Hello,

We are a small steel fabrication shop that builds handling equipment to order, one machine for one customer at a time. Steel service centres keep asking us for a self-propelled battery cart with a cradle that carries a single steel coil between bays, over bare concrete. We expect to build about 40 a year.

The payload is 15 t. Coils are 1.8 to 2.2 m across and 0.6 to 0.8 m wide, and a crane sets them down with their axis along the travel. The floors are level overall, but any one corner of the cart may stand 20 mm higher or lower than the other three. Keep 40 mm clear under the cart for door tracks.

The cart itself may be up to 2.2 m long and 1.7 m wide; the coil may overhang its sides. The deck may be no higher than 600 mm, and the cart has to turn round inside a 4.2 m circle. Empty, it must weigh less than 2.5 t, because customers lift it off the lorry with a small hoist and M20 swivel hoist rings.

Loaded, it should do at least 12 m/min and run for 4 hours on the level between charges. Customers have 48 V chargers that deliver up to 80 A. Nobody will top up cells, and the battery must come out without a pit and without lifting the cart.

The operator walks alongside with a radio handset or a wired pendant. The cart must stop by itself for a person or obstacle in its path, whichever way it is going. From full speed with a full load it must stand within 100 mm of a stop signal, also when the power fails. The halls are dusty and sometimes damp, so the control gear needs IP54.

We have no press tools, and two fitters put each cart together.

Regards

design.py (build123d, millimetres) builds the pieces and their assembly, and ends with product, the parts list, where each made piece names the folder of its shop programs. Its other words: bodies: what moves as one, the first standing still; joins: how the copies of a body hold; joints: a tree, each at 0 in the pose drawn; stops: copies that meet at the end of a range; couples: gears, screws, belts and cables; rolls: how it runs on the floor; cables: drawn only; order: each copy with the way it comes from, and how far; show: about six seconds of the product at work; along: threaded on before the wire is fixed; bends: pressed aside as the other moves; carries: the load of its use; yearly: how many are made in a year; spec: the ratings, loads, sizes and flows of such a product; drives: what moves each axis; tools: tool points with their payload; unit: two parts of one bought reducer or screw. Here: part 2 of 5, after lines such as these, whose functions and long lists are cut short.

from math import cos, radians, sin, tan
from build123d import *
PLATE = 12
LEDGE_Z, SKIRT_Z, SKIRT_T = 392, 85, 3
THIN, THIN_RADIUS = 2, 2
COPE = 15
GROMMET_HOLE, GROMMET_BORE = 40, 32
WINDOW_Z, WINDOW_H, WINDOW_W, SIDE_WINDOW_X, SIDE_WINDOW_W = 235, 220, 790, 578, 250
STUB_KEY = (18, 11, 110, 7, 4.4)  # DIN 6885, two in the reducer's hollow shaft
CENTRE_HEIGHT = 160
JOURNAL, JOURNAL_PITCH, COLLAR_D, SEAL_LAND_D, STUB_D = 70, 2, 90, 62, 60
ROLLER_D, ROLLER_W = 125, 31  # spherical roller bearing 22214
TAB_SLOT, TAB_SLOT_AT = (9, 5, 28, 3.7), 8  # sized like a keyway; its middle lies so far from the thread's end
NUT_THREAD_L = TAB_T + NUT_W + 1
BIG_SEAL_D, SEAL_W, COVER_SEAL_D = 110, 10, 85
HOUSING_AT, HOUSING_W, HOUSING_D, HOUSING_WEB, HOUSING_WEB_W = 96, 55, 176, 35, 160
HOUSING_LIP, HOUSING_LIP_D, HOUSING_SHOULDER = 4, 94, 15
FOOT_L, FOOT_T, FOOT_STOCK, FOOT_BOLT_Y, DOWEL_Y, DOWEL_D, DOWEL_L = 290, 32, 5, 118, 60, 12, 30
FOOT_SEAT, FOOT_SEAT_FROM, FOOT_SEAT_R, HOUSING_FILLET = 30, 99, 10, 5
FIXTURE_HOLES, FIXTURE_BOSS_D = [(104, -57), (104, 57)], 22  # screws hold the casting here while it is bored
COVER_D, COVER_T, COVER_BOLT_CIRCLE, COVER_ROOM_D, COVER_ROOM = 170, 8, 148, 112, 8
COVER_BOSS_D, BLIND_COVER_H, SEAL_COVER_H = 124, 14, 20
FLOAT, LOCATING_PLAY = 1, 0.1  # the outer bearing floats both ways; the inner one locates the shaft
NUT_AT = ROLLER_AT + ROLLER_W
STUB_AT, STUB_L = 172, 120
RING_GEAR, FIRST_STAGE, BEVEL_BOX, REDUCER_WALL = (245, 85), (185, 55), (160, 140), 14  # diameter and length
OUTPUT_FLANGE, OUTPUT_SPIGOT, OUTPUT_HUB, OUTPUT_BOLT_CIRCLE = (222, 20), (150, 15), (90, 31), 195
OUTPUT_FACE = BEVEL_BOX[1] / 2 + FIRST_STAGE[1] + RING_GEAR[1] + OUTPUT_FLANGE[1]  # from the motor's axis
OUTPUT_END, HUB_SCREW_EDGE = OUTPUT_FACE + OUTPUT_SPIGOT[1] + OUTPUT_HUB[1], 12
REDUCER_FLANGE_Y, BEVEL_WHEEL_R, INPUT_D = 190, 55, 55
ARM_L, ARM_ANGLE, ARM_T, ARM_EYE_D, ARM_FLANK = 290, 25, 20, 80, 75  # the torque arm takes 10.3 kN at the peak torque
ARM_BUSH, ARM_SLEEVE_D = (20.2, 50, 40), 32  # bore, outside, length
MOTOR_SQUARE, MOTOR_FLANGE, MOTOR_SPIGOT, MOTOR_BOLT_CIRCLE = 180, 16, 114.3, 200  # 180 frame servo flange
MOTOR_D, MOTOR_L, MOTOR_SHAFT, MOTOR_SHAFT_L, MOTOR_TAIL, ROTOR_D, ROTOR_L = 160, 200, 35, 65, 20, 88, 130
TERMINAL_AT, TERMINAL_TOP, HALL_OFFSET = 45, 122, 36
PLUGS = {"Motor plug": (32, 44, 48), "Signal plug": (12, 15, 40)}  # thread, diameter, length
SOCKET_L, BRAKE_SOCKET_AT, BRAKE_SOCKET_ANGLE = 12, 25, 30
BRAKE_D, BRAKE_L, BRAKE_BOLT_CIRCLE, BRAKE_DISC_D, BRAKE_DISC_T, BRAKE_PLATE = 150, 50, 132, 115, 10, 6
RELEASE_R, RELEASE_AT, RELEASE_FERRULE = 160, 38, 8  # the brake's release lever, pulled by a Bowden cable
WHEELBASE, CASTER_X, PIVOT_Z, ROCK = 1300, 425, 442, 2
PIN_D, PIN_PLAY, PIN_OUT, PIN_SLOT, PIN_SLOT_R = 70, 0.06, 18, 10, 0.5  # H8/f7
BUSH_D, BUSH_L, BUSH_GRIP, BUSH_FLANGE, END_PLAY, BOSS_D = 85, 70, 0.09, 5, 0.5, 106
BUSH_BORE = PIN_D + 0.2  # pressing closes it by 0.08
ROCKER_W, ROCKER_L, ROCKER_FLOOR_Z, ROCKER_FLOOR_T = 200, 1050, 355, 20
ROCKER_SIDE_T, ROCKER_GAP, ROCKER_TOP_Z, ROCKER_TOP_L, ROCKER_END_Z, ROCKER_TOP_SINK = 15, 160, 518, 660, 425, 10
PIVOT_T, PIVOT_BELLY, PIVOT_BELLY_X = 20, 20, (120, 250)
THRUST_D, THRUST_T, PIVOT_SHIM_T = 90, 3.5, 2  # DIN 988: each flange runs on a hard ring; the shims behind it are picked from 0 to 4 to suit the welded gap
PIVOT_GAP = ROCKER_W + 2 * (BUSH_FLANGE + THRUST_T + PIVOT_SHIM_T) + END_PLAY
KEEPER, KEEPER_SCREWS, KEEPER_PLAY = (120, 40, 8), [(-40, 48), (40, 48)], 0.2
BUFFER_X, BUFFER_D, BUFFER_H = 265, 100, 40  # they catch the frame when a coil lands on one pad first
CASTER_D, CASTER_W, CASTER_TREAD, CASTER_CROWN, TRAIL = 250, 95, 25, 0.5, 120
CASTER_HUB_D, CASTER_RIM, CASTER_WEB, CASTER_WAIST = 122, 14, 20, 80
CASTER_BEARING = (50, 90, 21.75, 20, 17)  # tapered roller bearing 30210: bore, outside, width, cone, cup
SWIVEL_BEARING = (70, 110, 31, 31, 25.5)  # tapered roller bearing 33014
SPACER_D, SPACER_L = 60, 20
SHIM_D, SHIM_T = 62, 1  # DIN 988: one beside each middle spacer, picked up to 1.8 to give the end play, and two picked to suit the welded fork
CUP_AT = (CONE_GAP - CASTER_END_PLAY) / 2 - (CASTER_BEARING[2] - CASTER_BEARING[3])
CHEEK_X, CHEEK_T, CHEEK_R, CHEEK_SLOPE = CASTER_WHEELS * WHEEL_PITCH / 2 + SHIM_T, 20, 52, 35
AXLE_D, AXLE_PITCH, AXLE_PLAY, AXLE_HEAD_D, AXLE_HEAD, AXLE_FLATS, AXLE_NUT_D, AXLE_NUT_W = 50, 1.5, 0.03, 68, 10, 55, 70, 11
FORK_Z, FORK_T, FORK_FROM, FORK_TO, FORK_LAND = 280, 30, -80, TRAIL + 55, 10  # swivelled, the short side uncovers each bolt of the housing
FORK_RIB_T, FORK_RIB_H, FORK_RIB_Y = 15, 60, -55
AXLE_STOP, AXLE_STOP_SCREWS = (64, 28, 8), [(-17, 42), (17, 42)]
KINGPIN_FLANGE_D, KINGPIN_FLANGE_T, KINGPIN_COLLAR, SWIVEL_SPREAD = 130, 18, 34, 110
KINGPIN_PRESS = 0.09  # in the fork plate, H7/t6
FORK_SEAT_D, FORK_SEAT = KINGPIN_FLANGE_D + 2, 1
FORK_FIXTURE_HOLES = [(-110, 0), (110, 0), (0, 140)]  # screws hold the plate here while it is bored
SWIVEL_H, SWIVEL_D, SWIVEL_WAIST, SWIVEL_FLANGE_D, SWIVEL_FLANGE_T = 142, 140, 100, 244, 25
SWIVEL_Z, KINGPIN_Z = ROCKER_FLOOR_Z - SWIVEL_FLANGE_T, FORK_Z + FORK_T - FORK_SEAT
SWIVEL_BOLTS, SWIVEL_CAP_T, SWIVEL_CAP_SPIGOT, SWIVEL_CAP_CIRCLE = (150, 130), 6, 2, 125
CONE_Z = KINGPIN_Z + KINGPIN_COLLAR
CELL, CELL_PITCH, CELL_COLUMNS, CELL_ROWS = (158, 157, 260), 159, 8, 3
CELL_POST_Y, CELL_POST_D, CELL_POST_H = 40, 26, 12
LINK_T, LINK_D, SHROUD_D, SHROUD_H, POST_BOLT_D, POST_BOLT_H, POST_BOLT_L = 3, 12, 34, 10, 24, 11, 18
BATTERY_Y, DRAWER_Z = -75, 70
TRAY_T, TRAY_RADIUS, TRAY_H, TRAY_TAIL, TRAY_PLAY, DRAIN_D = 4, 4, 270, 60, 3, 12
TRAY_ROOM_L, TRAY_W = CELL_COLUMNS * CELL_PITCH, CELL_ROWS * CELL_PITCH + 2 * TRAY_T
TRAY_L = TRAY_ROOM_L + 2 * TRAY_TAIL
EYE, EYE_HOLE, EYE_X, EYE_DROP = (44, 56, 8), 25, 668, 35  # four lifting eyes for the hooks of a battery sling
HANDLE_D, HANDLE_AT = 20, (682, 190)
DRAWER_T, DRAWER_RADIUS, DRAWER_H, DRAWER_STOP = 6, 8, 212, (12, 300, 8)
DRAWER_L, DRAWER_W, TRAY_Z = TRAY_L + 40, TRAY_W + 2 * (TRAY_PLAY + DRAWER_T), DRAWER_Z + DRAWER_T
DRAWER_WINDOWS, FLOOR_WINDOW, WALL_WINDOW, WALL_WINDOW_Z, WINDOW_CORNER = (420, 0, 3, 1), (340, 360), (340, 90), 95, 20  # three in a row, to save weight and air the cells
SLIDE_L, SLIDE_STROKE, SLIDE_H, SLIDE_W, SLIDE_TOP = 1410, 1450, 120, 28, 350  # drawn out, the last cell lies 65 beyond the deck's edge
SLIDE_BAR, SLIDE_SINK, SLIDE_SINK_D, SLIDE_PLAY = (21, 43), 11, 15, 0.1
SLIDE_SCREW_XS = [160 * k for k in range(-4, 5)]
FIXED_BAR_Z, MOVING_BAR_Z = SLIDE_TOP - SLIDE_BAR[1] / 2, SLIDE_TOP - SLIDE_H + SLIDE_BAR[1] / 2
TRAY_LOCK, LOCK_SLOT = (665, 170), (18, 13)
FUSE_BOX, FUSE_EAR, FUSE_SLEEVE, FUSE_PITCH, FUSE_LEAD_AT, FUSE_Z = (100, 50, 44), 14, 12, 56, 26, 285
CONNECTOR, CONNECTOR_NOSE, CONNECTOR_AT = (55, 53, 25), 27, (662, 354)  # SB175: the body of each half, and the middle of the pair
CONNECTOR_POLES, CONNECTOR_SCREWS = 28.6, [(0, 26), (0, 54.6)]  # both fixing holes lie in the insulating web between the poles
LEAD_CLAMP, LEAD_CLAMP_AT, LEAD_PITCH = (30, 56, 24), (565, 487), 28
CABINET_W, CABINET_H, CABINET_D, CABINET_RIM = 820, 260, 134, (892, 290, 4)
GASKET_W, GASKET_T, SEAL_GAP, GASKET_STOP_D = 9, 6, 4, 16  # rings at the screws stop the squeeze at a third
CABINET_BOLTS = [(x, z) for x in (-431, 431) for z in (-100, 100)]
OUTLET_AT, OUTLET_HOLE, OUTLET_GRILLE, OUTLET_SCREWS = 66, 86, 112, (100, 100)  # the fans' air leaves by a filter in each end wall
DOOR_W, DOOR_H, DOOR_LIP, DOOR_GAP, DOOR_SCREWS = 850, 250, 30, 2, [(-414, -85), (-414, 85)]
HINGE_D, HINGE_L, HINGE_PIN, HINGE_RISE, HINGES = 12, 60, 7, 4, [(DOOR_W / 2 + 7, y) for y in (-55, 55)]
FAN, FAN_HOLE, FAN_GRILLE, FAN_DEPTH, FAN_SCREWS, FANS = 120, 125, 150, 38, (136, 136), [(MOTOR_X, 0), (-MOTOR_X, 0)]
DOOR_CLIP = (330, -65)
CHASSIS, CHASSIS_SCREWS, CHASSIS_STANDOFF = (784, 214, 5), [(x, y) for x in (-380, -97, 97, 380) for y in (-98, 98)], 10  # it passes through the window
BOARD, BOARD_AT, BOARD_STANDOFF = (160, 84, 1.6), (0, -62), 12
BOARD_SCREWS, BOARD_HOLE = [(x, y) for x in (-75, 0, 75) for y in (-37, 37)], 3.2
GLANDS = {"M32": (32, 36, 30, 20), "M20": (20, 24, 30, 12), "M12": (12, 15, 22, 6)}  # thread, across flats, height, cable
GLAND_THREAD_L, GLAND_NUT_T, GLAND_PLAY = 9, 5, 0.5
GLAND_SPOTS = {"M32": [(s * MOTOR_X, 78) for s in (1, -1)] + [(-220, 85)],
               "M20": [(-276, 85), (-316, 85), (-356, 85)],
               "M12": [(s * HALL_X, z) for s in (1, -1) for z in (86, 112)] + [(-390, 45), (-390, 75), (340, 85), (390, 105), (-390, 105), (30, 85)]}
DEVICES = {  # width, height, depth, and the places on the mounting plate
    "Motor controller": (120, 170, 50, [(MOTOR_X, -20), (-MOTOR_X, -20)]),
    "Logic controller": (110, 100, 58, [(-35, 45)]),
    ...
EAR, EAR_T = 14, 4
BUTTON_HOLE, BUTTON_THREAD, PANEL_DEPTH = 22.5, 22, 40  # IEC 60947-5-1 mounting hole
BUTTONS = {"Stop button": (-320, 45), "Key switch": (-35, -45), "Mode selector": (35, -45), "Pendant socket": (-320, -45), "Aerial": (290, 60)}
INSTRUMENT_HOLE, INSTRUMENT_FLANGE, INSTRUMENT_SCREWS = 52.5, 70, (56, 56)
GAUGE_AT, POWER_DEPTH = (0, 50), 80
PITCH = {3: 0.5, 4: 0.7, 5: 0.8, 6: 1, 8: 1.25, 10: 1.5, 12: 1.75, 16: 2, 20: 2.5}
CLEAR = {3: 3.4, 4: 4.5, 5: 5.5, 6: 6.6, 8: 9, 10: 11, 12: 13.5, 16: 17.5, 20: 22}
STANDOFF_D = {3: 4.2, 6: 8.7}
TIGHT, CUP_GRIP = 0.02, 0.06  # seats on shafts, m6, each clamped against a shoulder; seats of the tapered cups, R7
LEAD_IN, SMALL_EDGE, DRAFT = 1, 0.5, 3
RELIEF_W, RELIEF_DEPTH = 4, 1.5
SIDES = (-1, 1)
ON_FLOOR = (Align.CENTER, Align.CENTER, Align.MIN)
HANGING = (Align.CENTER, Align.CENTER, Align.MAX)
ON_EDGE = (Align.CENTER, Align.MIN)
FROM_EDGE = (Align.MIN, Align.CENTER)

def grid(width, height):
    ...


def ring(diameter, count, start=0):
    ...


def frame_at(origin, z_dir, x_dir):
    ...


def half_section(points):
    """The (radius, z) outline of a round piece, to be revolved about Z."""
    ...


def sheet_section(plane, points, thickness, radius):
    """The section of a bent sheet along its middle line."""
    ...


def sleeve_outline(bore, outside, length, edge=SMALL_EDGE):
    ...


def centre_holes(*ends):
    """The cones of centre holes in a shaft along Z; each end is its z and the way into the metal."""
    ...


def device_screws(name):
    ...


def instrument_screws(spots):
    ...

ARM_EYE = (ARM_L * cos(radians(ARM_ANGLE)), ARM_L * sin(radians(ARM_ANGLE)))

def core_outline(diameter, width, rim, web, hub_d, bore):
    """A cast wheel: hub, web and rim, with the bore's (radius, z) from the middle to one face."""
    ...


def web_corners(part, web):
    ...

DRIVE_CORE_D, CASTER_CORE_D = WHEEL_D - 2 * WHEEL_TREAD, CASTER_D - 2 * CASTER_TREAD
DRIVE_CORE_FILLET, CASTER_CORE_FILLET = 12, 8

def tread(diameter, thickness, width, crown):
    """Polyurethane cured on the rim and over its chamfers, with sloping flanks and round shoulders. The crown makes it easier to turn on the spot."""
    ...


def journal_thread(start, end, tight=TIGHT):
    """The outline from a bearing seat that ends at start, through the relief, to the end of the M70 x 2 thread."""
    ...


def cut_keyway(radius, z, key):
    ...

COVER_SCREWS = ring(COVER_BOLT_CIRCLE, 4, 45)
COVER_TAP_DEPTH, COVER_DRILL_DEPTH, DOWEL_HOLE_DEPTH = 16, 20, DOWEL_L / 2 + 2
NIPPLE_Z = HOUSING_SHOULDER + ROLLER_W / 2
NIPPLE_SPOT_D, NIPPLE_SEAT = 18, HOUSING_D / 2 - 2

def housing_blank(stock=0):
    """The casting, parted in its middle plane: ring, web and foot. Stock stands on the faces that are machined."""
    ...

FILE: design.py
def make_bearing_housing():
    """Z runs away from the wheel, and the foot lies toward +X."""
    foot = Plane.YZ.offset(CENTRE_HEIGHT)
    with BuildPart() as housing:
        add(housing_blank())
        split(bisect_by=foot, keep=Keep.BOTTOM)
        with Locations((0, 0, HOUSING_W)):
            Hole(HOUSING_LIP_D / 2)
            Hole(BIG_SEAL_D / 2, HOUSING_W - HOUSING_LIP)
            CounterSinkHole(ROLLER_D / 2, ROLLER_D / 2 + LEAD_IN, HOUSING_W - HOUSING_SHOULDER, 90)
            with Locations(COVER_SCREWS):
                CounterBoreHole((8 - PITCH[8]) / 2, 8 / 2, COVER_TAP_DEPTH, COVER_DRILL_DEPTH)
        with Locations(foot), Locations([(s * DOWEL_Y, HOUSING_W / 2) for s in SIDES]):
            Hole(DOWEL_D / 2, DOWEL_HOLE_DEPTH)
        with BuildSketch():  # seats for the bolt heads
            with Locations([(CENTRE_HEIGHT - FOOT_SEAT - FOOT_SEAT_R, s * FOOT_L / 2) for s in SIDES]):
                SlotCenterToCenter(FOOT_L - 2 * FOOT_SEAT_FROM, 2 * FOOT_SEAT_R, rotation=90)
        extrude(amount=HOUSING_W, mode=Mode.SUBTRACT)
        with Locations(foot), Locations([(s * FOOT_BOLT_Y, HOUSING_W / 2) for s in SIDES]):
            Hole(CLEAR[20] / 2, FOOT_T)
        with Locations(FIXTURE_HOLES):
            Hole(CLEAR[6] / 2)
        with Locations(frame_at((-NIPPLE_SEAT - 3, 0, NIPPLE_Z), (-1, 0, 0), (0, 1, 0))):
            CounterBoreHole(8 / 2, NIPPLE_SPOT_D / 2, 3, HOUSING_D / 4)
    return housing.part


SPIGOT_D, BEARING_DEPTH = ROLLER_D - 0.1, HOUSING_AT + HOUSING_W - NUT_AT
BLIND_SPIGOT_L, SEAL_SPIGOT_L = BEARING_DEPTH - 2 * FLOAT, BEARING_DEPTH - LOCATING_PLAY


def cover_outline(spigot, height):
    """From the floor of the room for the lock nut, round the spigot and the flange, to the top of the boss."""
    return [(COVER_ROOM_D / 2, COVER_ROOM), (COVER_ROOM_D / 2, -spigot), (SPIGOT_D / 2 - LEAD_IN, -spigot), (SPIGOT_D / 2, LEAD_IN - spigot), (SPIGOT_D / 2, 0),
            (COVER_D / 2, 0), (COVER_D / 2, COVER_T - LEAD_IN), (COVER_D / 2 - LEAD_IN, COVER_T), (COVER_BOSS_D / 2, COVER_T), (COVER_BOSS_D / 2, height - LEAD_IN), (COVER_BOSS_D / 2 - LEAD_IN, height)]


def make_blind_cover():
    """Its short spigot lets the outer bearing float."""
    with BuildPart() as cover:
        revolve(half_section([(0, COVER_ROOM), *cover_outline(BLIND_SPIGOT_L, BLIND_COVER_H), (0, BLIND_COVER_H)]), Axis.Z)
        with Locations(COVER_SCREWS):
            Hole(CLEAR[8] / 2)
    return cover.part


COVER_LIP_D = SEAL_LAND_D + 4


def make_seal_cover():
    """Its spigot locates the inner bearing."""
    seat, floor = COVER_SEAL_D / 2, COVER_ROOM + SEAL_W
    with BuildPart() as cover:
        revolve(half_section([*cover_outline(SEAL_SPIGOT_L, SEAL_COVER_H), (COVER_LIP_D / 2, SEAL_COVER_H), (COVER_LIP_D / 2, floor), (seat, floor), (seat, COVER_ROOM + LEAD_IN), (seat + LEAD_IN, COVER_ROOM)]), Axis.Z)
        with Locations(COVER_SCREWS):
            Hole(CLEAR[8] / 2)
    return cover.part


# ---------------------------------------------------------------- gear motors, bought

INPUT_FACE = frame_at((REDUCER_FLANGE_Y, 0, 0), (-1, 0, 0), (0, 0, 1))
MOTOR_BOLTS, BRAKE_BOLTS, OUTPUT_BOLTS = ring(MOTOR_BOLT_CIRCLE, 4, 45), ring(BRAKE_BOLT_CIRCLE, 3, 60), ring(OUTPUT_BOLT_CIRCLE, 10, 18)
INPUT_COLLAR_AT, PINION_END = 76, REDUCER_FLANGE_Y - BEVEL_WHEEL_R
CARRIER_R, CARRIER_FROM, CARRIER_TO = RING_GEAR[0] / 2 - 2 * REDUCER_WALL, OUTPUT_FACE - OUTPUT_FLANGE[1] - RING_GEAR[1] + REDUCER_WALL, OUTPUT_FACE - OUTPUT_FLANGE[1]
HUB_SCREW_AT = OUTPUT_END - HUB_SCREW_EDGE


def make_reducer_case():
    """The origin is where the motor's axis, X, meets the wheel's, Z."""
    with BuildPart() as case:
        z = -BEVEL_BOX[1] / 2
        for diameter, length in (BEVEL_BOX, FIRST_STAGE, RING_GEAR, OUTPUT_FLANGE, OUTPUT_SPIGOT):
            with Locations((0, 0, z)):
                Cylinder(diameter / 2, length, align=ON_FLOOR)
            z += length
        chamfer(case.edges().filter_by(GeomType.CIRCLE).filter_by(lambda edge: edge.radius == RING_GEAR[0] / 2 or not -BEVEL_BOX[1] / 2 + 1 < edge.center().Z < z - 1), LEAD_IN)
        with BuildSketch(INPUT_FACE):
            RectangleRounded(MOTOR_SQUARE, MOTOR_SQUARE, 14)
            with Locations(MOTOR_BOLTS):
                Circle(12 / 2, mode=Mode.SUBTRACT)
        extrude(amount=MOTOR_FLANGE)
        with Locations(INPUT_FACE):
            Cylinder(62, REDUCER_FLANGE_Y, align=ON_FLOOR)
        Cylinder(10, BEVEL_BOX[0] + 16, rotation=(90, 0, 0))  # filler and drain plugs
        with Locations((0, 0, -BEVEL_BOX[1] / 2)):
            Cylinder(10, 8, align=HANGING)  # level plug
        Cylinder(BEVEL_BOX[0] / 2 - REDUCER_WALL, BEVEL_BOX[1] - 2 * REDUCER_WALL, mode=Mode.SUBTRACT)
        Cylinder(OUTPUT_HUB[0] / 2, OUTPUT_END, align=ON_FLOOR, mode=Mode.SUBTRACT)
        with Locations((0, 0, CARRIER_FROM - 0.1)):
            Cylinder(CARRIER_R + 1, CARRIER_TO - CARRIER_FROM + 0.2, align=ON_FLOOR, mode=Mode.SUBTRACT)
        with Locations(OUTPUT_BOLTS), Locations((0, 0, OUTPUT_FACE)):
            Hole(12 / 2, OUTPUT_FLANGE[1])
        with Locations(INPUT_FACE):
            Cylinder(MOTOR_SPIGOT / 2, 4, align=ON_FLOOR, mode=Mode.SUBTRACT)
            Cylinder(INPUT_D / 2, PINION_END, align=ON_FLOOR, mode=Mode.SUBTRACT)
            with Locations((0, 0, INPUT_COLLAR_AT)):
                Cylinder(INPUT_D / 2 + 6, 12.2, mode=Mode.SUBTRACT)
    return case.part


def make_reducer_output():
    hub, bore, floor = OUTPUT_HUB[0] / 2 - 0.03, STUB_D / 2, OUTPUT_END - STUB_L - 2
    with BuildPart() as output:
        revolve(half_section([(0, -20), (BEVEL_WHEEL_R, -20), (BEVEL_WHEEL_R, 20), (20, 20), (20, CARRIER_FROM), (CARRIER_R, CARRIER_FROM), (CARRIER_R, CARRIER_TO), (hub, CARRIER_TO),
                              (hub, OUTPUT_END), (bore + LEAD_IN, OUTPUT_END), (bore, OUTPUT_END - LEAD_IN), (bore, floor), (0, floor)]), Axis.Z)
        with Locations((0, 0, OUTPUT_END)):
            Box(STUB_D + 2 * STUB_KEY[4], STUB_KEY[0], STUB_L, align=HANGING, mode=Mode.SUBTRACT)
        with Locations((0, 0, HUB_SCREW_AT)):
            Cylinder(8 / 2, OUTPUT_HUB[0], rotation=(0, 90, 0), mode=Mode.SUBTRACT)
    return output.part


def make_reducer_input():
    r, collar = INPUT_D / 2 - 0.03, INPUT_D / 2 + 5
    with BuildPart() as shaft:
        revolve(half_section([(MOTOR_SHAFT / 2, 6), (r, 6), (r, INPUT_COLLAR_AT - 6), (collar, INPUT_COLLAR_AT - 6), (collar, INPUT_COLLAR_AT + 6), (20, INPUT_COLLAR_AT + 6),
                              (20, PINION_END), (0, PINION_END), (0, MOTOR_SHAFT_L + 2), (MOTOR_SHAFT / 2, MOTOR_SHAFT_L + 2)]), Axis.Z)
        Box(MOTOR_SHAFT / 2 + 3.3, 10, MOTOR_SHAFT_L, align=(Align.MIN, Align.CENTER, Align.MIN), mode=Mode.SUBTRACT)
    return shaft.part


MOTOR_SOCKETS = {name: Location((TERMINAL_TOP, y, -TERMINAL_AT), (0, 90, 0)) for name, y in (("Motor plug", 0), ("Signal plug", HALL_OFFSET))}  # phases, Hall sensors
BRAKE_SOCKET = Rot(0, 0, BRAKE_SOCKET_ANGLE) * Location((BRAKE_D / 2 + 4, 0, BRAKE_SOCKET_AT), (0, 90, 0))


def make_motor_stator():
    """The flange lies on z = 0, the terminal box toward +X."""
    with BuildPart() as stator:
        with BuildSketch():
            RectangleRounded(MOTOR_SQUARE, MOTOR_SQUARE, 14)
            with Locations(MOTOR_BOLTS):
                Circle(CLEAR[12] / 2, mode=Mode.SUBTRACT)
        extrude(amount=-MOTOR_FLANGE)
        Cylinder(MOTOR_SPIGOT / 2 - 0.02, 3.2, align=ON_FLOOR)
        Cylinder(MOTOR_D / 2, MOTOR_L, align=HANGING)
        with BuildSketch(Plane.XY.offset(-MOTOR_FLANGE)):
            with PolarLocations(MOTOR_D / 2, 24, 7.5):
                Rectangle(16, 4)
        extrude(amount=2 * MOTOR_FLANGE + 10 - MOTOR_L)
        with BuildSketch(Plane.YZ.offset(60)):
            with Locations((0, -TERMINAL_AT - 12)):
                RectangleRounded(100, 76, 8)
        extrude(amount=TERMINAL_TOP - 60)
        for name, socket in MOTOR_SOCKETS.items():
            with Locations(socket):
                Cylinder(PLUGS[name][0] / 2, SOCKET_L, align=ON_FLOOR)
        Hole(MOTOR_SHAFT / 2 + 0.03)
        with Locations((0, 0, -MOTOR_L / 2)):
            Cylinder(ROTOR_D / 2 + 0.8, ROTOR_L + 0.2, mode=Mode.SUBTRACT)
        with Locations(Location((0, 0, -MOTOR_L), (180, 0, 0))), Locations(BRAKE_BOLTS):
            Hole(8 / 2, 16)
    return stator.part


def make_motor_rotor():
    with BuildPart() as rotor:
        with Locations((0, 0, -MOTOR_L)):
            Cylinder(MOTOR_SHAFT / 2, MOTOR_L + MOTOR_SHAFT_L, align=ON_FLOOR)
            Cylinder(MOTOR_TAIL / 2, 24, align=HANGING)
            Box(MOTOR_TAIL / 2 + 2.5, 6, 24, align=(Align.MIN, Align.CENTER, Align.MAX))  # brake key
        with Locations((0, 0, -MOTOR_L / 2)):
            Cylinder(ROTOR_D / 2, ROTOR_L)
        extrude(cut_keyway(MOTOR_SHAFT / 2, MOTOR_SHAFT_L / 2 + 4, (10, 8, 50, 5)), amount=8)  # drive key
    return rotor.part


def make_brake_magnet():
    with BuildPart() as magnet:
        Cylinder(BRAKE_D / 2, BRAKE_L, align=ON_FLOOR)
        chamfer(magnet.edges().sort_by(Axis.Z)[-1], 2)
        with BuildSketch(Plane.XY.offset(RELEASE_AT)):  # yoke and lever of the release
            Circle(BRAKE_D / 2 + 6)
            split(bisect_by=Plane.YZ)
            Rectangle(RELEASE_R + 8, 16, align=FROM_EDGE)
        extrude(amount=8)
        with BuildSketch(Plane.XY.offset(4)):  # abutment of the cable's sheath
            Rectangle(RELEASE_R + 8, 24, align=FROM_EDGE)
        extrude(amount=6)
        with Locations((RELEASE_R, 0, -RELEASE_FERRULE)):
            Cylinder(5, 2 * RELEASE_FERRULE, align=ON_FLOOR)
            Cylinder(1, RELEASE_FERRULE + RELEASE_AT, align=ON_FLOOR)
        with Locations(BRAKE_SOCKET):
            Cylinder(PLUGS["Signal plug"][1] / 2 + 1, 8, align=HANGING)
            Cylinder(PLUGS["Signal plug"][0] / 2, SOCKET_L, align=ON_FLOOR)
        Hole(44 / 2)
        with Locations((0, 0, BRAKE_PLATE - 0.1)):
            Cylinder(BRAKE_DISC_D / 2 + 1, BRAKE_DISC_T + 0.2, align=ON_FLOOR, mode=Mode.SUBTRACT)
        with Locations(BRAKE_BOLTS):
            Hole(CLEAR[8] / 2)
    return magnet.part


def make_brake_disc():
    with BuildPart() as disc:
        Cylinder(40 / 2, 22, align=ON_FLOOR)
        with Locations((0, 0, BRAKE_PLATE - 1)):
            Cylinder(BRAKE_DISC_D / 2, BRAKE_DISC_T, align=ON_FLOOR)
        Hole(MOTOR_TAIL / 2)
        Box(MOTOR_TAIL / 2 + 2.8, 6, 22, align=(Align.MIN, Align.CENTER, Align.MIN), mode=Mode.SUBTRACT)
    return disc.part


def make_plug(name):
    """A keyed round plug, whose ring screws down on its socket to z = 0."""
    size, diameter, length = PLUGS[name]
    with BuildPart() as plug:
        Cylinder(diameter / 2, length / 2, align=ON_FLOOR)
        Cylinder(diameter * 0.4, length, align=ON_FLOOR)
        Cylinder(size / 2, SOCKET_L + 2, align=ON_FLOOR, mode=Mode.SUBTRACT)
    return plug.part


def make_torque_arm():
    """It is bolted to the reducer's flange, and turned over for the other side."""
    with BuildPart() as arm:
        with BuildSketch():
            with BuildLine():
                hub = CenterArc((0, 0), OUTPUT_FLANGE[0] / 2 + 6, ARM_ANGLE + ARM_FLANK, 360 - 2 * ARM_FLANK)
                eye = CenterArc(ARM_EYE, ARM_EYE_D / 2, ARM_ANGLE - ARM_FLANK, 2 * ARM_FLANK)
                Line(hub @ 1, eye @ 0)
                Line(eye @ 1, hub @ 0)
            make_face()
            Circle((OUTPUT_SPIGOT[0] + 0.5) / 2, mode=Mode.SUBTRACT)
        extrude(amount=ARM_T)
        with Locations(OUTPUT_BOLTS):
            Hole(CLEAR[12] / 2)
        with Locations((*ARM_EYE, ARM_T)):
            CounterSinkHole(ARM_BUSH[1] / 2, ARM_BUSH[1] / 2 + LEAD_IN, counter_sink_angle=90)
    return arm.part


def make_arm_bush():
    """Rubber bonded between two steel sleeves; the bolt clamps the longer, inner one to the lug."""
    bore, outside, length = ARM_BUSH
    with BuildPart() as bush:
        Cylinder(outside / 2 + TIGHT, length - 10)
        chamfer(bush.edges().filter_by(GeomType.CIRCLE), LEAD_IN)
        Cylinder(ARM_SLEEVE_D / 2, length)
        Hole(bore / 2)
    return bush.part


# ---------------------------------------------------------------- levelling beam

ROCKER_BOLTS = [(s * CASTER_X + x, y) for s in SIDES for x, y in grid(*SWIVEL_BOLTS)]


def make_rocker_floor():
    with BuildPart() as floor:
        with BuildSketch():
            RectangleRounded(ROCKER_L, ROCKER_W, 5)
            Circle(36 / 2, mode=Mode.SUBTRACT)  # lets a grease gun reach the boss
            with Locations([(s * CASTER_X, 0) for s in SIDES]):
                Circle((SWIVEL_D + 0.6) / 2, mode=Mode.SUBTRACT)
        extrude(amount=ROCKER_FLOOR_T)
        with Locations(ROCKER_BOLTS):
            Hole(20 / 2)
    return floor.part


def make_rocker_side():
    """The origin is on the pivot."""
    foot, end = ROCKER_FLOOR_Z + ROCKER_FLOOR_T - PIVOT_Z, ROCKER_L / 2 - 10
    with BuildPart() as side:
        with BuildSketch():
            with BuildLine():
                Polyline((0, foot), (end, foot), (end, ROCKER_END_Z - PIVOT_Z), (ROCKER_TOP_L / 2 + 10, ROCKER_TOP_Z - PIVOT_Z), (0, ROCKER_TOP_Z - PIVOT_Z))
                mirror(about=Plane.YZ)
            make_face()
            Circle((BOSS_D + 0.2) / 2, mode=Mode.SUBTRACT)
        extrude(amount=ROCKER_SIDE_T)
    return side.part


ROCKER_LID_Z, BUFFERS = ROCKER_TOP_Z - ROCKER_TOP_SINK - PLATE, [(s * BUFFER_X, 0) for s in SIDES]


def make_rocker_top():
    with BuildPart() as top:
        with BuildSketch():
            Rectangle(ROCKER_TOP_L, ROCKER_GAP)
        extrude(amount=PLATE)
        with Locations(BUFFERS):
            Hole(12 / 2)
    return top.part


def make_beam_buffer():
    with BuildPart() as buffer:
        Cylinder(BUFFER_D / 2, BUFFER_H, align=ON_FLOOR)
        fillet(buffer.edges().sort_by(Axis.Z)[-1], 6)
        Cylinder(12 / 2, PLATE, align=HANGING)
    return buffer.part


def make_rocker_rib():
    """It closes one end of the box."""
    with BuildPart() as rib:
        with BuildSketch() as outline:
            Rectangle(ROCKER_GAP, ROCKER_LID_Z - ROCKER_FLOOR_Z - ROCKER_FLOOR_T, align=ON_EDGE)
            chamfer(outline.vertices().group_by(Axis.Y)[0], COPE)
        extrude(amount=PLATE)
    return rib.part


BOSS_SEAT = BOSS_D / 2 - 1


def make_pivot_boss():
    with BuildPart() as boss:
        Cylinder(BOSS_D / 2, ROCKER_W)
        Hole(BUSH_D / 2)
        chamfer(boss.edges().filter_by(GeomType.CIRCLE), LEAD_IN)
        with Locations(frame_at((-BOSS_SEAT - 2, 0, 0), (-1, 0, 0), (0, 1, 0))):
            CounterBoreHole(8 / 2, NIPPLE_SPOT_D / 2, 2, BOSS_D / 2)
    return boss.part


def make_pivot_bush():
    """Its flange stops on the boss at z = 0, and takes the thrust."""
    with BuildPart() as bush:
        Cylinder((BUSH_D + BUSH_GRIP) / 2, BUSH_L, align=HANGING)
        Cylinder(BOSS_D / 2, BUSH_FLANGE, align=ON_FLOOR)
        Hole(BUSH_BORE / 2)
        ends = bush.edges().filter_by(GeomType.CIRCLE).group_by(Axis.Z)
        chamfer(ends[0] + ends[-1], LEAD_IN)
    return bush.part


PIN_FACE = PIVOT_GAP / 2 + PIVOT_T
PIN_FROM, PIN_TO, PIN_CHAMFER = -PIN_FACE - 3, PIN_FACE + PIN_OUT, 2
PIN_SLOT_W = KEEPER[2] + 2 * KEEPER_PLAY


def make_pivot_pin():
    with BuildPart() as pin:
        with Locations((0, 0, PIN_FROM)):
            Cylinder((PIN_D - PIN_PLAY) / 2, PIN_TO - PIN_FROM, align=ON_FLOOR)
        chamfer(pin.edges().filter_by(GeomType.CIRCLE), PIN_CHAMFER)
        with Locations((PIN_D / 2 - PIN_SLOT, 0, PIN_FACE)):
            Box(PIN_SLOT, PIN_D, PIN_SLOT_W, align=(Align.MIN, Align.CENTER, Align.MIN), mode=Mode.SUBTRACT)
        fillet(pin.edges().filter_by(Axis.Y), PIN_SLOT_R)
        add(centre_holes((PIN_FROM, 1), (PIN_TO, -1)), mode=Mode.SUBTRACT)
    return pin.part


def make_pivot_ring(thickness):
    with BuildPart() as washer:
        Cylinder(THRUST_D / 2, thickness, align=ON_FLOOR)
        Hole((PIN_D + 0.2) / 2)
    return washer.part


def make_keeper_plate():
    with BuildPart() as keeper:
        with BuildSketch():
            with Locations((0, PIN_D / 2 - PIN_SLOT + PIN_SLOT_R)):
                RectangleRounded(*KEEPER[:2], 4, align=ON_EDGE)
            with Locations(KEEPER_SCREWS):
                Circle(CLEAR[10] / 2, mode=Mode.SUBTRACT)
        extrude(amount=KEEPER[2])
    return keeper.part


# ---------------------------------------------------------------- casters

SWIVEL_SEATS = (CONE_Z + SWIVEL_BEARING[2] - SWIVEL_Z, CONE_Z + SWIVEL_SPREAD - SWIVEL_BEARING[2] - SWIVEL_Z)
SWIVEL_CAP_SCREWS = ring(SWIVEL_CAP_CIRCLE, 4)
SWIVEL_SEAT_D, CASTER_SEAT_D = SWIVEL_BEARING[1] - CUP_GRIP, CASTER_BEARING[1] - CUP_GRIP
CAP_TAP_DEPTH, CAP_DRILL_DEPTH = 13, 16


def make_swivel_housing():
    r, flange, seat, top = SWIVEL_D / 2, SWIVEL_FLANGE_D / 2, SWIVEL_SEAT_D / 2, SWIVEL_FLANGE_T
    with BuildPart() as housing:
        revolve(half_section([
            (seat + LEAD_IN, 0), (flange - LEAD_IN, 0), (flange, LEAD_IN), (flange, top - LEAD_IN), (flange - LEAD_IN, top),
            (r, top), (r, SWIVEL_H - LEAD_IN), (r - LEAD_IN, SWIVEL_H), (seat + LEAD_IN, SWIVEL_H), (seat, SWIVEL_H - LEAD_IN),
            (seat, SWIVEL_SEATS[1]), (SWIVEL_WAIST / 2, SWIVEL_SEATS[1]), (SWIVEL_WAIST / 2, SWIVEL_SEATS[0]), (seat, SWIVEL_SEATS[0]), (seat, LEAD_IN)]), Axis.Z)
        with Locations(grid(*SWIVEL_BOLTS)):
            Hole(CLEAR[20] / 2)
        with Locations((0, 0, SWIVEL_H)), Locations(SWIVEL_CAP_SCREWS):
            CounterBoreHole((6 - PITCH[6]) / 2, 6 / 2, CAP_TAP_DEPTH, CAP_DRILL_DEPTH)
    return housing.part


CAP_SPIGOT_D = SWIVEL_BEARING[1] - 0.2


def make_swivel_cap():
    """It shuts in the grease, which is packed for life."""
    with BuildPart() as cap:
        Cylinder(SWIVEL_D / 2, SWIVEL_CAP_T, align=ON_FLOOR)
        Cylinder(CAP_SPIGOT_D / 2, SWIVEL_CAP_SPIGOT, align=HANGING)
        chamfer(cap.edges().filter_by(GeomType.CIRCLE).sort_by(Axis.Z)[-1], LEAD_IN)
        chamfer(cap.edges().filter_by(GeomType.CIRCLE).sort_by(Axis.Z)[0], SMALL_EDGE)
        with Locations(SWIVEL_CAP_SCREWS):
            Hole(CLEAR[6] / 2)
    return cap.part


KINGPIN_NUT_AT = KINGPIN_COLLAR + SWIVEL_SPREAD
KINGPIN_TOP, KINGPIN_GRIP = KINGPIN_NUT_AT + NUT_THREAD_L, FORK_T - FORK_SEAT
KINGPIN_FOOT = KINGPIN_GRIP + NUT_THREAD_L
KINGPIN_SLOTS = [(JOURNAL / 2, z, TAB_SLOT) for z in (KINGPIN_TOP - TAB_SLOT_AT, TAB_SLOT_AT - KINGPIN_FOOT)]


def make_kingpin():
    """It is not welded: the foot is pressed through the fork plate, and a lock nut draws the wide flange down on its seat, at z = 0."""
    flange, collar, seat, foot = KINGPIN_FLANGE_D / 2, COLLAR_D / 2, (JOURNAL + TIGHT) / 2, (JOURNAL + KINGPIN_PRESS) / 2
    with BuildPart() as kingpin:
        revolve(half_section([
            (0, -KINGPIN_FOOT), *reversed(journal_thread(-KINGPIN_GRIP, -KINGPIN_FOOT, KINGPIN_PRESS)), (foot, 0), (flange, 0), (flange, KINGPIN_FLANGE_T - LEAD_IN), (flange - LEAD_IN, KINGPIN_FLANGE_T),
            (collar, KINGPIN_FLANGE_T), (collar, KINGPIN_COLLAR - LEAD_IN), (collar - LEAD_IN, KINGPIN_COLLAR), (seat, KINGPIN_COLLAR), *journal_thread(KINGPIN_NUT_AT, KINGPIN_TOP), (0, KINGPIN_TOP)]), Axis.Z)
        for slot in KINGPIN_SLOTS:
            extrude(cut_keyway(*slot), amount=TAB_SLOT[1], mode=Mode.SUBTRACT)
    return kingpin.part


def make_fork_plate():
    with BuildPart() as plate:
        with BuildSketch():
            with Locations((0, FORK_FROM)):
                RectangleRounded(2 * (CHEEK_X + CHEEK_T + FORK_LAND), FORK_TO - FORK_FROM, FORK_LAND, align=ON_EDGE)
        extrude(amount=FORK_T)
        with Locations((0, 0, FORK_T)):
            Hole(FORK_SEAT_D / 2, FORK_SEAT)
        with Locations((0, 0, KINGPIN_GRIP)):
            CounterSinkHole(JOURNAL / 2, JOURNAL / 2 + LEAD_IN, counter_sink_angle=90)
        with Locations(FORK_FIXTURE_HOLES):
            Hole(CLEAR[6] / 2)
    return plate.part


def make_fork_cheek():
    """The origin is on the axle."""
    top, left, right = FORK_Z - CASTER_D / 2, FORK_FROM + FORK_LAND - TRAIL, FORK_TO - FORK_LAND - TRAIL
    knee = (-CHEEK_R * sin(radians(CHEEK_SLOPE)), -CHEEK_R * cos(radians(CHEEK_SLOPE)))
    with BuildPart() as cheek:
        with BuildSketch():
            with BuildLine():
                Polyline(knee, (left, knee[1] + (knee[0] - left) * tan(radians(CHEEK_SLOPE))), (left, top), (right, top), (CHEEK_R, 0))
                ThreePointArc((CHEEK_R, 0), (0, -CHEEK_R), knee)
            make_face()
        extrude(amount=CHEEK_T)
        with Locations((0, 0, CHEEK_T)):
            CounterSinkHole(AXLE_D / 2, AXLE_D / 2 + LEAD_IN, counter_sink_angle=90)
        with Locations(AXLE_STOP_SCREWS):
            Hole(8 / 2)
    return cheek.part


def make_fork_rib():
    with BuildPart() as rib:
        with BuildSketch():
            Rectangle(2 * CHEEK_X, FORK_RIB_H, align=(Align.CENTER, Align.MAX))
        extrude(amount=FORK_RIB_T)
    return rib.part


AXLE_GRIP = 2 * (CHEEK_X + CHEEK_T)
AXLE_L, AXLE_RELIEF = AXLE_GRIP + AXLE_NUT_W + 3, AXLE_GRIP - RELIEF_W + 1


def make_caster_axle():
    """The head bears on z = 0."""
    r, head, relief = (AXLE_D - AXLE_PLAY) / 2, AXLE_HEAD_D / 2, AXLE_RELIEF
    with BuildPart() as axle:
        revolve(half_section([(0, -AXLE_HEAD), (head - LEAD_IN, -AXLE_HEAD), (head, LEAD_IN - AXLE_HEAD), (head, 0), (r, 0), (r, relief), (AXLE_D / 2 - RELIEF_DEPTH, relief),
                              (AXLE_D / 2 - RELIEF_DEPTH, relief + RELIEF_W), (AXLE_D / 2, relief + RELIEF_W), (AXLE_D / 2, AXLE_L - RELIEF_DEPTH), (AXLE_D / 2 - RELIEF_DEPTH, AXLE_L), (0, AXLE_L)]), Axis.Z)
        with Locations([(0, s * (AXLE_FLATS + AXLE_HEAD) / 2, 0) for s in SIDES]):
            Box(AXLE_HEAD_D, AXLE_HEAD, AXLE_HEAD, align=HANGING, mode=Mode.SUBTRACT)
        add(centre_holes((AXLE_L, -1)), mode=Mode.SUBTRACT)
    return axle.part


def make_axle_stop():
    """It lies against a flat of the axle's head; the origin is on the axle."""
    with BuildPart() as stop:
        with BuildSketch():
            with Locations((0, AXLE_FLATS / 2 + KEEPER_PLAY)):
                RectangleRounded(*AXLE_STOP[:2], 4, align=ON_EDGE)
            with Locations(AXLE_STOP_SCREWS):
                Circle(CLEAR[8] / 2, mode=Mode.SUBTRACT)
        extrude(amount=AXLE_STOP[2])
    return stop.part


AXLE_SPACER = (AXLE_D + 0.2, SPACER_D, SPACER_L)

def make_axle_spacer():
    with BuildPart() as spacer:
        revolve(half_section(sleeve_outline(*AXLE_SPACER)), Axis.Z)
    return spacer.part


def make_axle_shim():
    with BuildPart() as shim:
        Cylinder(SHIM_D / 2, SHIM_T, align=ON_FLOOR)
        Hole(AXLE_SPACER[0] / 2)
    return shim.part


def make_caster_core():
    seat = CASTER_SEAT_D / 2
    bore = [(CASTER_WAIST / 2, CUP_AT), (seat, CUP_AT), (seat, CASTER_W / 2 - LEAD_IN), (seat + LEAD_IN, CASTER_W / 2)]
    with BuildPart() as core:
        revolve(half_section(core_outline(CASTER_CORE_D, CASTER_W, CASTER_RIM, CASTER_WEB, CASTER_HUB_D, bore)), Axis.Z)
        fillet(web_corners(core, CASTER_WEB), CASTER_CORE_FILLET)
    return core.part


def make_caster_tread():
    return tread(CASTER_D, CASTER_TREAD, CASTER_W, CASTER_CROWN)


# ---------------------------------------------------------------- battery

EYE_SPOTS = [(s * EYE_X, TRAY_H - EYE_DROP) for s in SIDES]
DRAWER_TAPS, DRAWER_LOCK = [(x, MOVING_BAR_Z - DRAWER_Z) for x in SLIDE_SCREW_XS], (TRAY_LOCK[0], TRAY_LOCK[1] - DRAWER_Z)


def make_battery_drawer():
    """A trough with open ends, screwed between the two slides."""
    y, floor = (DRAWER_W - DRAWER_T) / 2, DRAWER_T / 2
    with BuildPart() as drawer:
        extrude(sheet_section(Plane.YZ, [(-y, DRAWER_H), (-y, floor), (y, floor), (y, DRAWER_H)], DRAWER_T, DRAWER_RADIUS), amount=DRAWER_L / 2, both=True)
        with BuildSketch():
            with GridLocations(*DRAWER_WINDOWS):
                RectangleRounded(*FLOOR_WINDOW, WINDOW_CORNER)
        extrude(amount=DRAWER_T, mode=Mode.SUBTRACT)
        with BuildSketch(Plane.XZ):
            with Locations((0, WALL_WINDOW_Z)), GridLocations(*DRAWER_WINDOWS):
                RectangleRounded(*WALL_WINDOW, WINDOW_CORNER)
            with Locations(DRAWER_LOCK):
                SlotOverall(*LOCK_SLOT, rotation=90)
        extrude(amount=DRAWER_W / 2, both=True, mode=Mode.SUBTRACT)
        with Locations(Plane.XZ), Locations(DRAWER_TAPS):
            Hole(8 / 2)
    return drawer.part


def make_drawer_stop():
    """The tray stands between two of these, and lifts off over them."""
    with BuildPart() as stop:
        Box(*DRAWER_STOP, align=ON_FLOOR)
    return stop.part


def make_slide_bar():
    """The fixed or the moving member of a slide; its back lies on z = 0."""
    with BuildPart() as bar:
        Box(SLIDE_L, SLIDE_BAR[1], SLIDE_BAR[0], align=ON_FLOOR)
        with Locations([(x, 0, SLIDE_BAR[0]) for x in SLIDE_SCREW_XS]):
            CounterBoreHole(CLEAR[8] / 2, SLIDE_SINK_D / 2, SLIDE_SINK)
    return bar.part


def make_slide_beam():
    """The S-shaped middle member, with holes to reach the screws. Its ball cages and end stops are left out."""
    level = (SLIDE_H - SLIDE_BAR[1]) / 2
    with BuildPart() as beam:
        with BuildSketch(Plane.YZ):
            Rectangle(SLIDE_W - 2, SLIDE_H)
            with Locations([(s * (SLIDE_W - SLIDE_BAR[0]) / 2, s * level) for s in SIDES]):
                Rectangle(SLIDE_BAR[0] + SLIDE_PLAY, SLIDE_BAR[1], mode=Mode.SUBTRACT)
        extrude(amount=SLIDE_L / 2, both=True)
        with Locations(Plane.XZ), Locations([(x, s * level) for x in SLIDE_SCREW_XS for s in SIDES]):
            Hole(SLIDE_SINK_D / 2)
    return beam.part


def make_battery_tray():
    y, floor = (TRAY_W - TRAY_T) / 2, TRAY_T / 2
    with BuildPart() as tray:
        extrude(sheet_section(Plane.YZ, [(-y, TRAY_H), (-y, floor), (y, floor), (y, TRAY_H)], TRAY_T, TRAY_RADIUS), amount=TRAY_L / 2, both=True)
        Hole(DRAIN_D / 2)
        with Locations(Plane.XZ), Locations(EYE_SPOTS):
            Hole(EYE_HOLE / 2)
    return tray.part


FUSE_AT = (CELL_PITCH - CELL_POST_Y + FUSE_PITCH / 2, FUSE_Z - TRAY_Z - TRAY_T)
FUSE_SCREWS = [(s * (FUSE_BOX[0] + FUSE_EAR) / 2, 0) for s in SIDES]
TRAY_END_TAPS = [(FUSE_AT[0] + x, FUSE_AT[1] + y) for x, y in FUSE_SCREWS]


def make_tray_end():
    with BuildPart() as end:
        with BuildSketch() as outline:
            Rectangle(TRAY_W - 2 * TRAY_T, TRAY_H - TRAY_T, align=ON_EDGE)
            fillet(outline.vertices().group_by(Axis.Y)[0], TRAY_RADIUS)
        extrude(amount=TRAY_T)
        with Locations(TRAY_END_TAPS):
            Hole(5 / 2)
    return end.part


def make_lifting_eye():
    """It doubles the tray's wall round a lifting hole."""
    with BuildPart() as eye:
        with BuildSketch():
            RectangleRounded(*EYE[:2], 8)
            Circle(EYE_HOLE / 2, mode=Mode.SUBTRACT)
        extrude(amount=EYE[2])
    return eye.part


HANDLE_L = TRAY_W - 2 * TRAY_T


def make_tray_handle():
    with BuildPart() as handle:
        Cylinder(HANDLE_D / 2, HANDLE_L)
    return handle.part


def make_cell():
    with BuildPart() as cell:
        Box(*CELL, align=ON_FLOOR)
        chamfer(cell.faces().sort_by(Axis.Z)[0].edges(), TRAY_RADIUS)
        with Locations((0, 0, CELL[2])):
            Cylinder(12, 5, align=ON_FLOOR)  # relief valve
            with Locations([(0, s * CELL_POST_Y) for s in SIDES]):
                Cylinder(CELL_POST_D / 2, CELL_POST_H, align=ON_FLOOR)
        with Locations([(0, s * CELL_POST_Y, CELL[2] + CELL_POST_H) for s in SIDES]):
            Hole(10 / 2, 20)
    return cell.part


def shrouded_lead(eyes, start, end):
    """A lead along X with moulded shrouds, which close over the posts and round the heads of their bolts. The eyes lie on z = 0."""
    with BuildPart() as lead:
        with Locations(((start + end) / 2, 0, LINK_T)):
            Cylinder(LINK_D / 2, end - start, rotation=(0, 90, 0))
        with Locations([(x, 0) for x in eyes]):
            Cylinder(SHROUD_D / 2, 2 * SHROUD_H)
            Cylinder(CELL_POST_D / 2 + 0.5, SHROUD_H, align=HANGING, mode=Mode.SUBTRACT)
            with Locations((0, 0, SHROUD_H)):
                CounterBoreHole(CLEAR[10] / 2, POST_BOLT_D / 2 + 0.5, SHROUD_H - LINK_T)
    return lead.part


def link(span):
    return shrouded_lead((-span / 2, span / 2), -span / 2, span / 2)


def make_short_link():
    return link(CELL_PITCH - 2 * CELL_POST_Y)


def make_long_link():
    return link(CELL_PITCH)


CABLE_LUG_L = 50


def make_cable_lug():
    return shrouded_lead((0,), 0, CABLE_LUG_L)


def make_post_bolt():
    """Its head is moulded in plastic."""
    with BuildPart() as bolt:
        with BuildSketch():
            RegularPolygon(19 / 2, 6, major_radius=False)
        extrude(amount=POST_BOLT_H)
        Cylinder(POST_BOLT_D / 2, 4, align=ON_FLOOR)
        Cylinder(10 / 2, POST_BOLT_L, align=HANGING)
    return bolt.part


FUSE_LEADS = [(s * FUSE_PITCH / 2, FUSE_BOX[1] / 2 + FUSE_SLEEVE, FUSE_LEAD_AT) for s in SIDES]


def make_main_fuse():
    """A covered holder with screw ears; both leads enter through sleeves on top."""
    with BuildPart() as fuse:
        with BuildSketch():
            RectangleRounded(FUSE_BOX[0] + 2 * FUSE_EAR, FUSE_BOX[1] / 2, 4)
            with Locations(FUSE_SCREWS):
                Circle(CLEAR[5] / 2, mode=Mode.SUBTRACT)
        extrude(amount=EAR_T)
        with BuildSketch():
            RectangleRounded(*FUSE_BOX[:2], 4)
        extrude(amount=FUSE_BOX[2])
        chamfer(fuse.faces().sort_by(Axis.Z)[-1].edges(), 1.5)
        with Locations([Location(spot, (90, 0, 0)) for spot in FUSE_LEADS]):
            Cylinder(9, FUSE_SLEEVE, align=ON_FLOOR)
    return fuse.part


def make_lead_clamp():
    """It hangs from z = 0, and grips both battery leads, which run along X. Its two halves are drawn as one."""
    with BuildPart() as clamp:
        Box(*LEAD_CLAMP, align=HANGING)
        Hole(CLEAR[6] / 2)
        with Locations([(0, s * LEAD_PITCH / 2, -LEAD_CLAMP[2] / 2) for s in SIDES]):
            Cylinder(LINK_D / 2, LEAD_CLAMP[0], rotation=(0, 90, 0), mode=Mode.SUBTRACT)
    return clamp.part


def connector_half(way, holes=()):
    """One half of the battery connector, hanging from z = 0; its leads leave toward way along Y."""
    width, length, height = CONNECTOR
    with BuildPart() as half:
        with Locations((0, way * (CONNECTOR_NOSE + length) / 2, 0)):
            Box(width, length, height, align=HANGING)
        with Locations((0, 0, (way - 1) * height / 4)):
            Box(width, CONNECTOR_NOSE, height / 2, align=HANGING)
        for spot in holes:
            with Locations(spot):
                Hole(CLEAR[6] / 2)
    return half.part


def make_battery_socket():
    return connector_half(1, CONNECTOR_SCREWS)


def make_battery_plug():
    return connector_half(-1)


# ---------------------------------------------------------------- cabinet

CABINET_WALL = CABINET_D - CABINET_RIM[2]
OUTLET_HOLES = [(x, OUTLET_AT + y) for x, y in grid(*OUTLET_SCREWS)]


def make_cabinet():
    """Back, roof and floor, folded from one sheet. The back lies on z = 0."""
    y, back = (CABINET_H - THIN) / 2, THIN / 2
    with BuildPart() as box:
        extrude(sheet_section(Plane.YZ, [(-y, CABINET_WALL), (-y, back), (y, back), (y, CABINET_WALL)], THIN, THIN_RADIUS), amount=CABINET_W / 2, both=True)
        with Locations(CHASSIS_SCREWS):
            Hole(STANDOFF_D[6] / 2)
        for size, spots in GLAND_SPOTS.items():
            with Locations([Location((u, CABINET_H / 2, z), (-90, 0, 0)) for u, z in spots]):
                Hole((GLANDS[size][0] + GLAND_PLAY) / 2, THIN)
    return box.part


def make_cabinet_end():
    """It is welded into the cabinet all round."""
    with BuildPart() as end:
        with BuildSketch() as outline:
            with Locations((0, THIN)):
                Rectangle(CABINET_H - 2 * THIN, CABINET_WALL - THIN, align=ON_EDGE)
            fillet(outline.vertices().group_by(Axis.Y)[0], THIN_RADIUS)
            with Locations((0, OUTLET_AT)):
                RectangleRounded(OUTLET_HOLE, OUTLET_HOLE, 4, mode=Mode.SUBTRACT)
            with Locations(OUTLET_HOLES):
                Circle(CLEAR[4] / 2, mode=Mode.SUBTRACT)
        extrude(amount=THIN)
    return end.part


def make_cabinet_rim():
    """It is welded on all round, and presses its gasket on the rear frame."""
    with BuildPart() as rim:
        with BuildSketch():
            RectangleRounded(*CABINET_RIM[:2], 6)
            RectangleRounded(WINDOW_W, WINDOW_H, PLATE, mode=Mode.SUBTRACT)
            with Locations(CABINET_BOLTS):
                Circle(CLEAR[8] / 2, mode=Mode.SUBTRACT)
        extrude(amount=CABINET_RIM[2])
    return rim.part


def make_gasket():
    """Sponge strip, stuck on round the window, at its free thickness."""
    with BuildPart() as gasket:
        with BuildSketch():
            RectangleRounded(WINDOW_W + 2 * GASKET_W, WINDOW_H + 2 * GASKET_W, PLATE + GASKET_W)
            RectangleRounded(WINDOW_W, WINDOW_H, PLATE, mode=Mode.SUBTRACT)
        extrude(amount=GASKET_T)
    return gasket.part


def make_gasket_stop():
    with BuildPart() as stop:
        Cylinder(GASKET_STOP_D / 2, SEAL_GAP, align=ON_FLOOR)
        Hole(CLEAR[8] / 2)
    return stop.part


def make_outlet_filter():
    """A louvred grille with its seal, on z = 0, and the filter mat behind it."""
    with BuildPart() as outlet:
        with BuildSketch():
            RectangleRounded(OUTLET_GRILLE, OUTLET_GRILLE, 6)
            with Locations(grid(*OUTLET_SCREWS)):
                Circle(CLEAR[4] / 2, mode=Mode.SUBTRACT)
        extrude(amount=EAR_T)
        with BuildSketch():
            RectangleRounded(OUTLET_HOLE - 1, OUTLET_HOLE - 1, 4)
        extrude(amount=10, both=True)
        with BuildSketch():
            with GridLocations(0, 10, 1, 8):
                Rectangle(OUTLET_HOLE - 10, 6)
        extrude(amount=10, mode=Mode.SUBTRACT)
    return outlet.part


DOOR_HOLES = instrument_screws([GAUGE_AT]) + [(x + u, y + v) for x, y in FANS for u, v in grid(*FAN_SCREWS)]


def door_openings():
    with BuildSketch() as openings:
        for spots, size in (([*DOOR_SCREWS, DOOR_CLIP], CLEAR[6]), (BUTTONS.values(), BUTTON_HOLE), ([GAUGE_AT], INSTRUMENT_HOLE), (DOOR_HOLES, CLEAR[4])):
            with Locations(*spots):
                Circle(size / 2)
        with Locations(FANS):
            RectangleRounded(FAN_HOLE, FAN_HOLE, 4)
    return openings.sketch


def make_door():
    """The control panel. It hangs on two hinges, is shut by two screws, and carries no power lead. Its lips keep it flat on the gasket."""
    y, face = (DOOR_H - SKIRT_T) / 2, SKIRT_T / 2
    with BuildPart() as door:
        extrude(sheet_section(Plane.YZ, [(-y, DOOR_LIP), (-y, face), (y, face), (y, DOOR_LIP)], SKIRT_T, SKIRT_T), amount=DOOR_W / 2, both=True)
        extrude(door_openings(), amount=SKIRT_T, mode=Mode.SUBTRACT)
    return door.part


def make_hinge_pin():
    """The lower half of a weld-on hinge along Z; its foot stands on the frame, toward +Y."""
    with BuildPart() as half:
        Cylinder(HINGE_D / 2, HINGE_L / 2, align=HANGING)
        Box(HINGE_D - 4, HINGE_RISE + SKIRT_T + SEAL_GAP, HINGE_L / 2, align=(Align.CENTER, Align.MIN, Align.MAX))
        Cylinder(HINGE_PIN / 2, HINGE_L / 3, align=ON_FLOOR)
    return half.part


def make_hinge_socket():
    """The upper half; its tongue lies on the door."""
    with BuildPart() as half:
        Cylinder(HINGE_D / 2, HINGE_L / 2, align=ON_FLOOR)
        Box(HINGE_D + 6, HINGE_RISE, HINGE_L / 2, align=(Align.MAX, Align.MIN, Align.MIN))
        Cylinder(HINGE_PIN / 2 + 0.05, HINGE_L / 3 + 2, align=ON_FLOOR, mode=Mode.SUBTRACT)
    return half.part


def make_filter_fan():
    """The grille with its filter mat lies on the door, at z = 0; the fan blows on a motor controller."""
    with BuildPart() as fan:
        with BuildSketch():
            RectangleRounded(FAN_GRILLE, FAN_GRILLE, 6)
            with Locations(grid(*FAN_SCREWS)):
                Circle(CLEAR[4] / 2, mode=Mode.SUBTRACT)
        extrude(amount=EAR_T)
        with BuildSketch():
            RectangleRounded(FAN_HOLE, FAN_HOLE, 6)
        extrude(amount=14)
        with BuildSketch():
            with GridLocations(0, 10, 1, 11):
                Rectangle(FAN - 10, 6)
        extrude(amount=14, mode=Mode.SUBTRACT)
        with BuildSketch():
            RectangleRounded(FAN, FAN, 6)
            Circle(FAN / 2 - 3, mode=Mode.SUBTRACT)
            Circle(24)
            with PolarLocations(FAN / 3, 7):
                Rectangle(FAN / 3 - 4, 3)  # blades and struts
        extrude(amount=-FAN_DEPTH)
    return fan.part


DEVICE_TAPS = [(x + u, y + v) for name in DEVICES for x, y in DEVICES[name][3] for u, v in device_screws(name)]
BOARD_POSTS = [(BOARD_AT[0] + u, BOARD_AT[1] + v) for u, v in BOARD_SCREWS]


def make_mounting_plate():
    """It also spreads the heat of the motor controllers."""
    with BuildPart() as plate:
        with BuildSketch():
            RectangleRounded(*CHASSIS[:2], 5)
            with Locations(CHASSIS_SCREWS):
                Circle(CLEAR[6] / 2, mode=Mode.SUBTRACT)
        extrude(amount=CHASSIS[2])
        with Locations(DEVICE_TAPS):
            Hole(5 / 2)
        with Locations(BOARD_POSTS):
            Hole(STANDOFF_D[3] / 2)
    return plate.part


def make_relay_board():
    with BuildPart() as board:
        with BuildSketch():
            Rectangle(*BOARD[:2])
            with Locations(BOARD_SCREWS):
                Circle(BOARD_HOLE / 2, mode=Mode.SUBTRACT)
        extrude(amount=BOARD[2])
    return board.part


STUD_H = 14
STUDS = {  # power terminals on the face of each device
    "Motor controller": [(-44, -50), (44, -50), (-24, 50), (0, 50), (24, 50)],
    "Charge fuse": [(0, 28), (0, -28)], "Contactor": [(-14, 22), (14, 22)], "Negative bar": [(0, 28), (0, 0), (0, -28)]}
SOCKETS = {  # keyed signal sockets: middle and width
    "Motor controller": [((-22, 0), 36), ((22, 0), 36)], "Logic controller": [((0, 26), 90), ((0, -26), 90)], "Control fuse": [((0, 12), 12), ((0, -12), 12)],
    "Contactor": [((0, -22), 20)], "Converter": [((0, 40), 24), ((0, -40), 24)], "Radio receiver": [((0, 40), 44), ((0, -40), 14)],
    "Safety relay": [((0, 26), 54), ((0, -26), 54)], "Door socket": [((0, 15), 22), ((0, -15), 22)]}


def make_device(name):
    """A bought device on a base with screw ears, with its terminals on the face."""
    width, height, depth, _ = DEVICES[name]
    with BuildPart() as device:
        with BuildSketch():
            RectangleRounded(width, height, 4)
            with Locations(device_screws(name)):
                Circle(CLEAR[5] / 2, mode=Mode.SUBTRACT)
        extrude(amount=EAR_T)
        with BuildSketch():
            RectangleRounded(width, height - 2 * EAR, 4)
        extrude(amount=depth)
        chamfer(device.faces().sort_by(Axis.Z)[-1].edges(), 1.5)
        for x, y in STUDS.get(name, []):
            with BuildSketch(Plane.XY.offset(depth)):
                with Locations((x, y)):
                    RegularPolygon(7.5, 6)
            extrude(amount=STUD_H / 2)
            with Locations((x, y, depth)):
                Cylinder(4, STUD_H, align=ON_FLOOR)
        for (x, y), span in SOCKETS.get(name, []):
            with Locations((x, y, depth)):
                Box(span, 12, STUD_H, align=ON_FLOOR)
    return device.part


BUTTON_HEADS = {
    "Stop button": [(15, 0), (15, 10), (10, 10), (10, 20), (20, 20), (20, 28), (15, 33), (0, 34)],
    "Key switch": [(15, 0), (15, 8), (11, 10), (11, 20), (0, 20)],
    "Mode selector": [(15, 0), (15, 10), (12, 10), (10, 26), (0, 26)],
    "Pendant socket": [(15, 0), (15, 3), (12, 3), (12, 16), (9, 16), (9, 4), (0, 4)],
    "Aerial": [(20, 0), (20, 8), (14, 18), (0, 20)]}


def make_button(name):
    """A panel device on an M22 barrel; the panel's face is z = 0."""
    with BuildPart() as button:
        revolve(half_section([(0, -PANEL_DEPTH), (BUTTON_THREAD / 2 - 1, -PANEL_DEPTH), (BUTTON_THREAD / 2 - 1, -14), (BUTTON_THREAD / 2, -14), (BUTTON_THREAD / 2, 0), *BUTTON_HEADS[name]]), Axis.Z)
    return button.part


def make_instrument(name):
    """A bought unit on a square flange, whose underside lies on z = 0."""
    with BuildPart() as instrument:
        with BuildSketch():
            RectangleRounded(INSTRUMENT_FLANGE, INSTRUMENT_FLANGE, 6)
            with Locations(grid(*INSTRUMENT_SCREWS)):
                Circle(CLEAR[4] / 2, mode=Mode.SUBTRACT)
        extrude(amount=EAR_T)
        Cylinder((INSTRUMENT_HOLE - 0.5) / 2, POWER_DEPTH if name in ("Isolator", "Charging socket") else PANEL_DEPTH, align=HANGING)
        Cylinder(27, 12, align=ON_FLOOR)
        if name == "Side stop":
            revolve(half_section([(0, 12), *[(r, z + 12) for r, z in BUTTON_HEADS["Stop button"]]]), Axis.Z)
        with Locations((0, 0, 12)):
            if name == "Isolator":
                Box(12, 52, 20, align=ON_FLOOR)
            elif name == "Charging socket":
                Cylinder(30, 14, align=ON_FLOOR)  # sprung lid
            elif name == "Brake release":
                Cylinder(8, 16, align=ON_FLOOR)
                with Locations((0, 0, 24)):
                    Cylinder(9, 90, rotation=(0, 90, 0))
            elif name == "Start button":
                Cylinder(14, 6, align=ON_FLOOR)
            elif name == "Battery gauge":
                Box(40, 20, 2, mode=Mode.SUBTRACT)
    return instrument.part


def make_gland(size):
    thread, flats, height, cable = GLANDS[size]
    with BuildPart() as gland:
        with BuildSketch():
            RegularPolygon(flats / 2, 6, major_radius=False)
        extrude(amount=5)
        Cylinder(flats / 2 - 0.5, height, align=ON_FLOOR)
        fillet(gland.edges().sort_by(Axis.Z)[-1], (flats - cable) / 4)
        Cylinder(thread / 2, GLAND_THREAD_L, align=HANGING)
        Hole(cable / 2 + 0.1)
    return gland.part


def make_grommet(wall):
    r, lip, web = GROMMET_HOLE / 2, GROMMET_HOLE / 2 + 3, wall / 2
    with BuildPart() as grommet:
        revolve(half_section([(GROMMET_BORE / 2, -web - 3), (lip - 2, -web - 3), (lip, -web), (r, -web), (r, web), (lip, web), (lip - 2, web + 3), (GROMMET_BORE / 2, web + 3)]), Axis.Z)
    return grommet.part
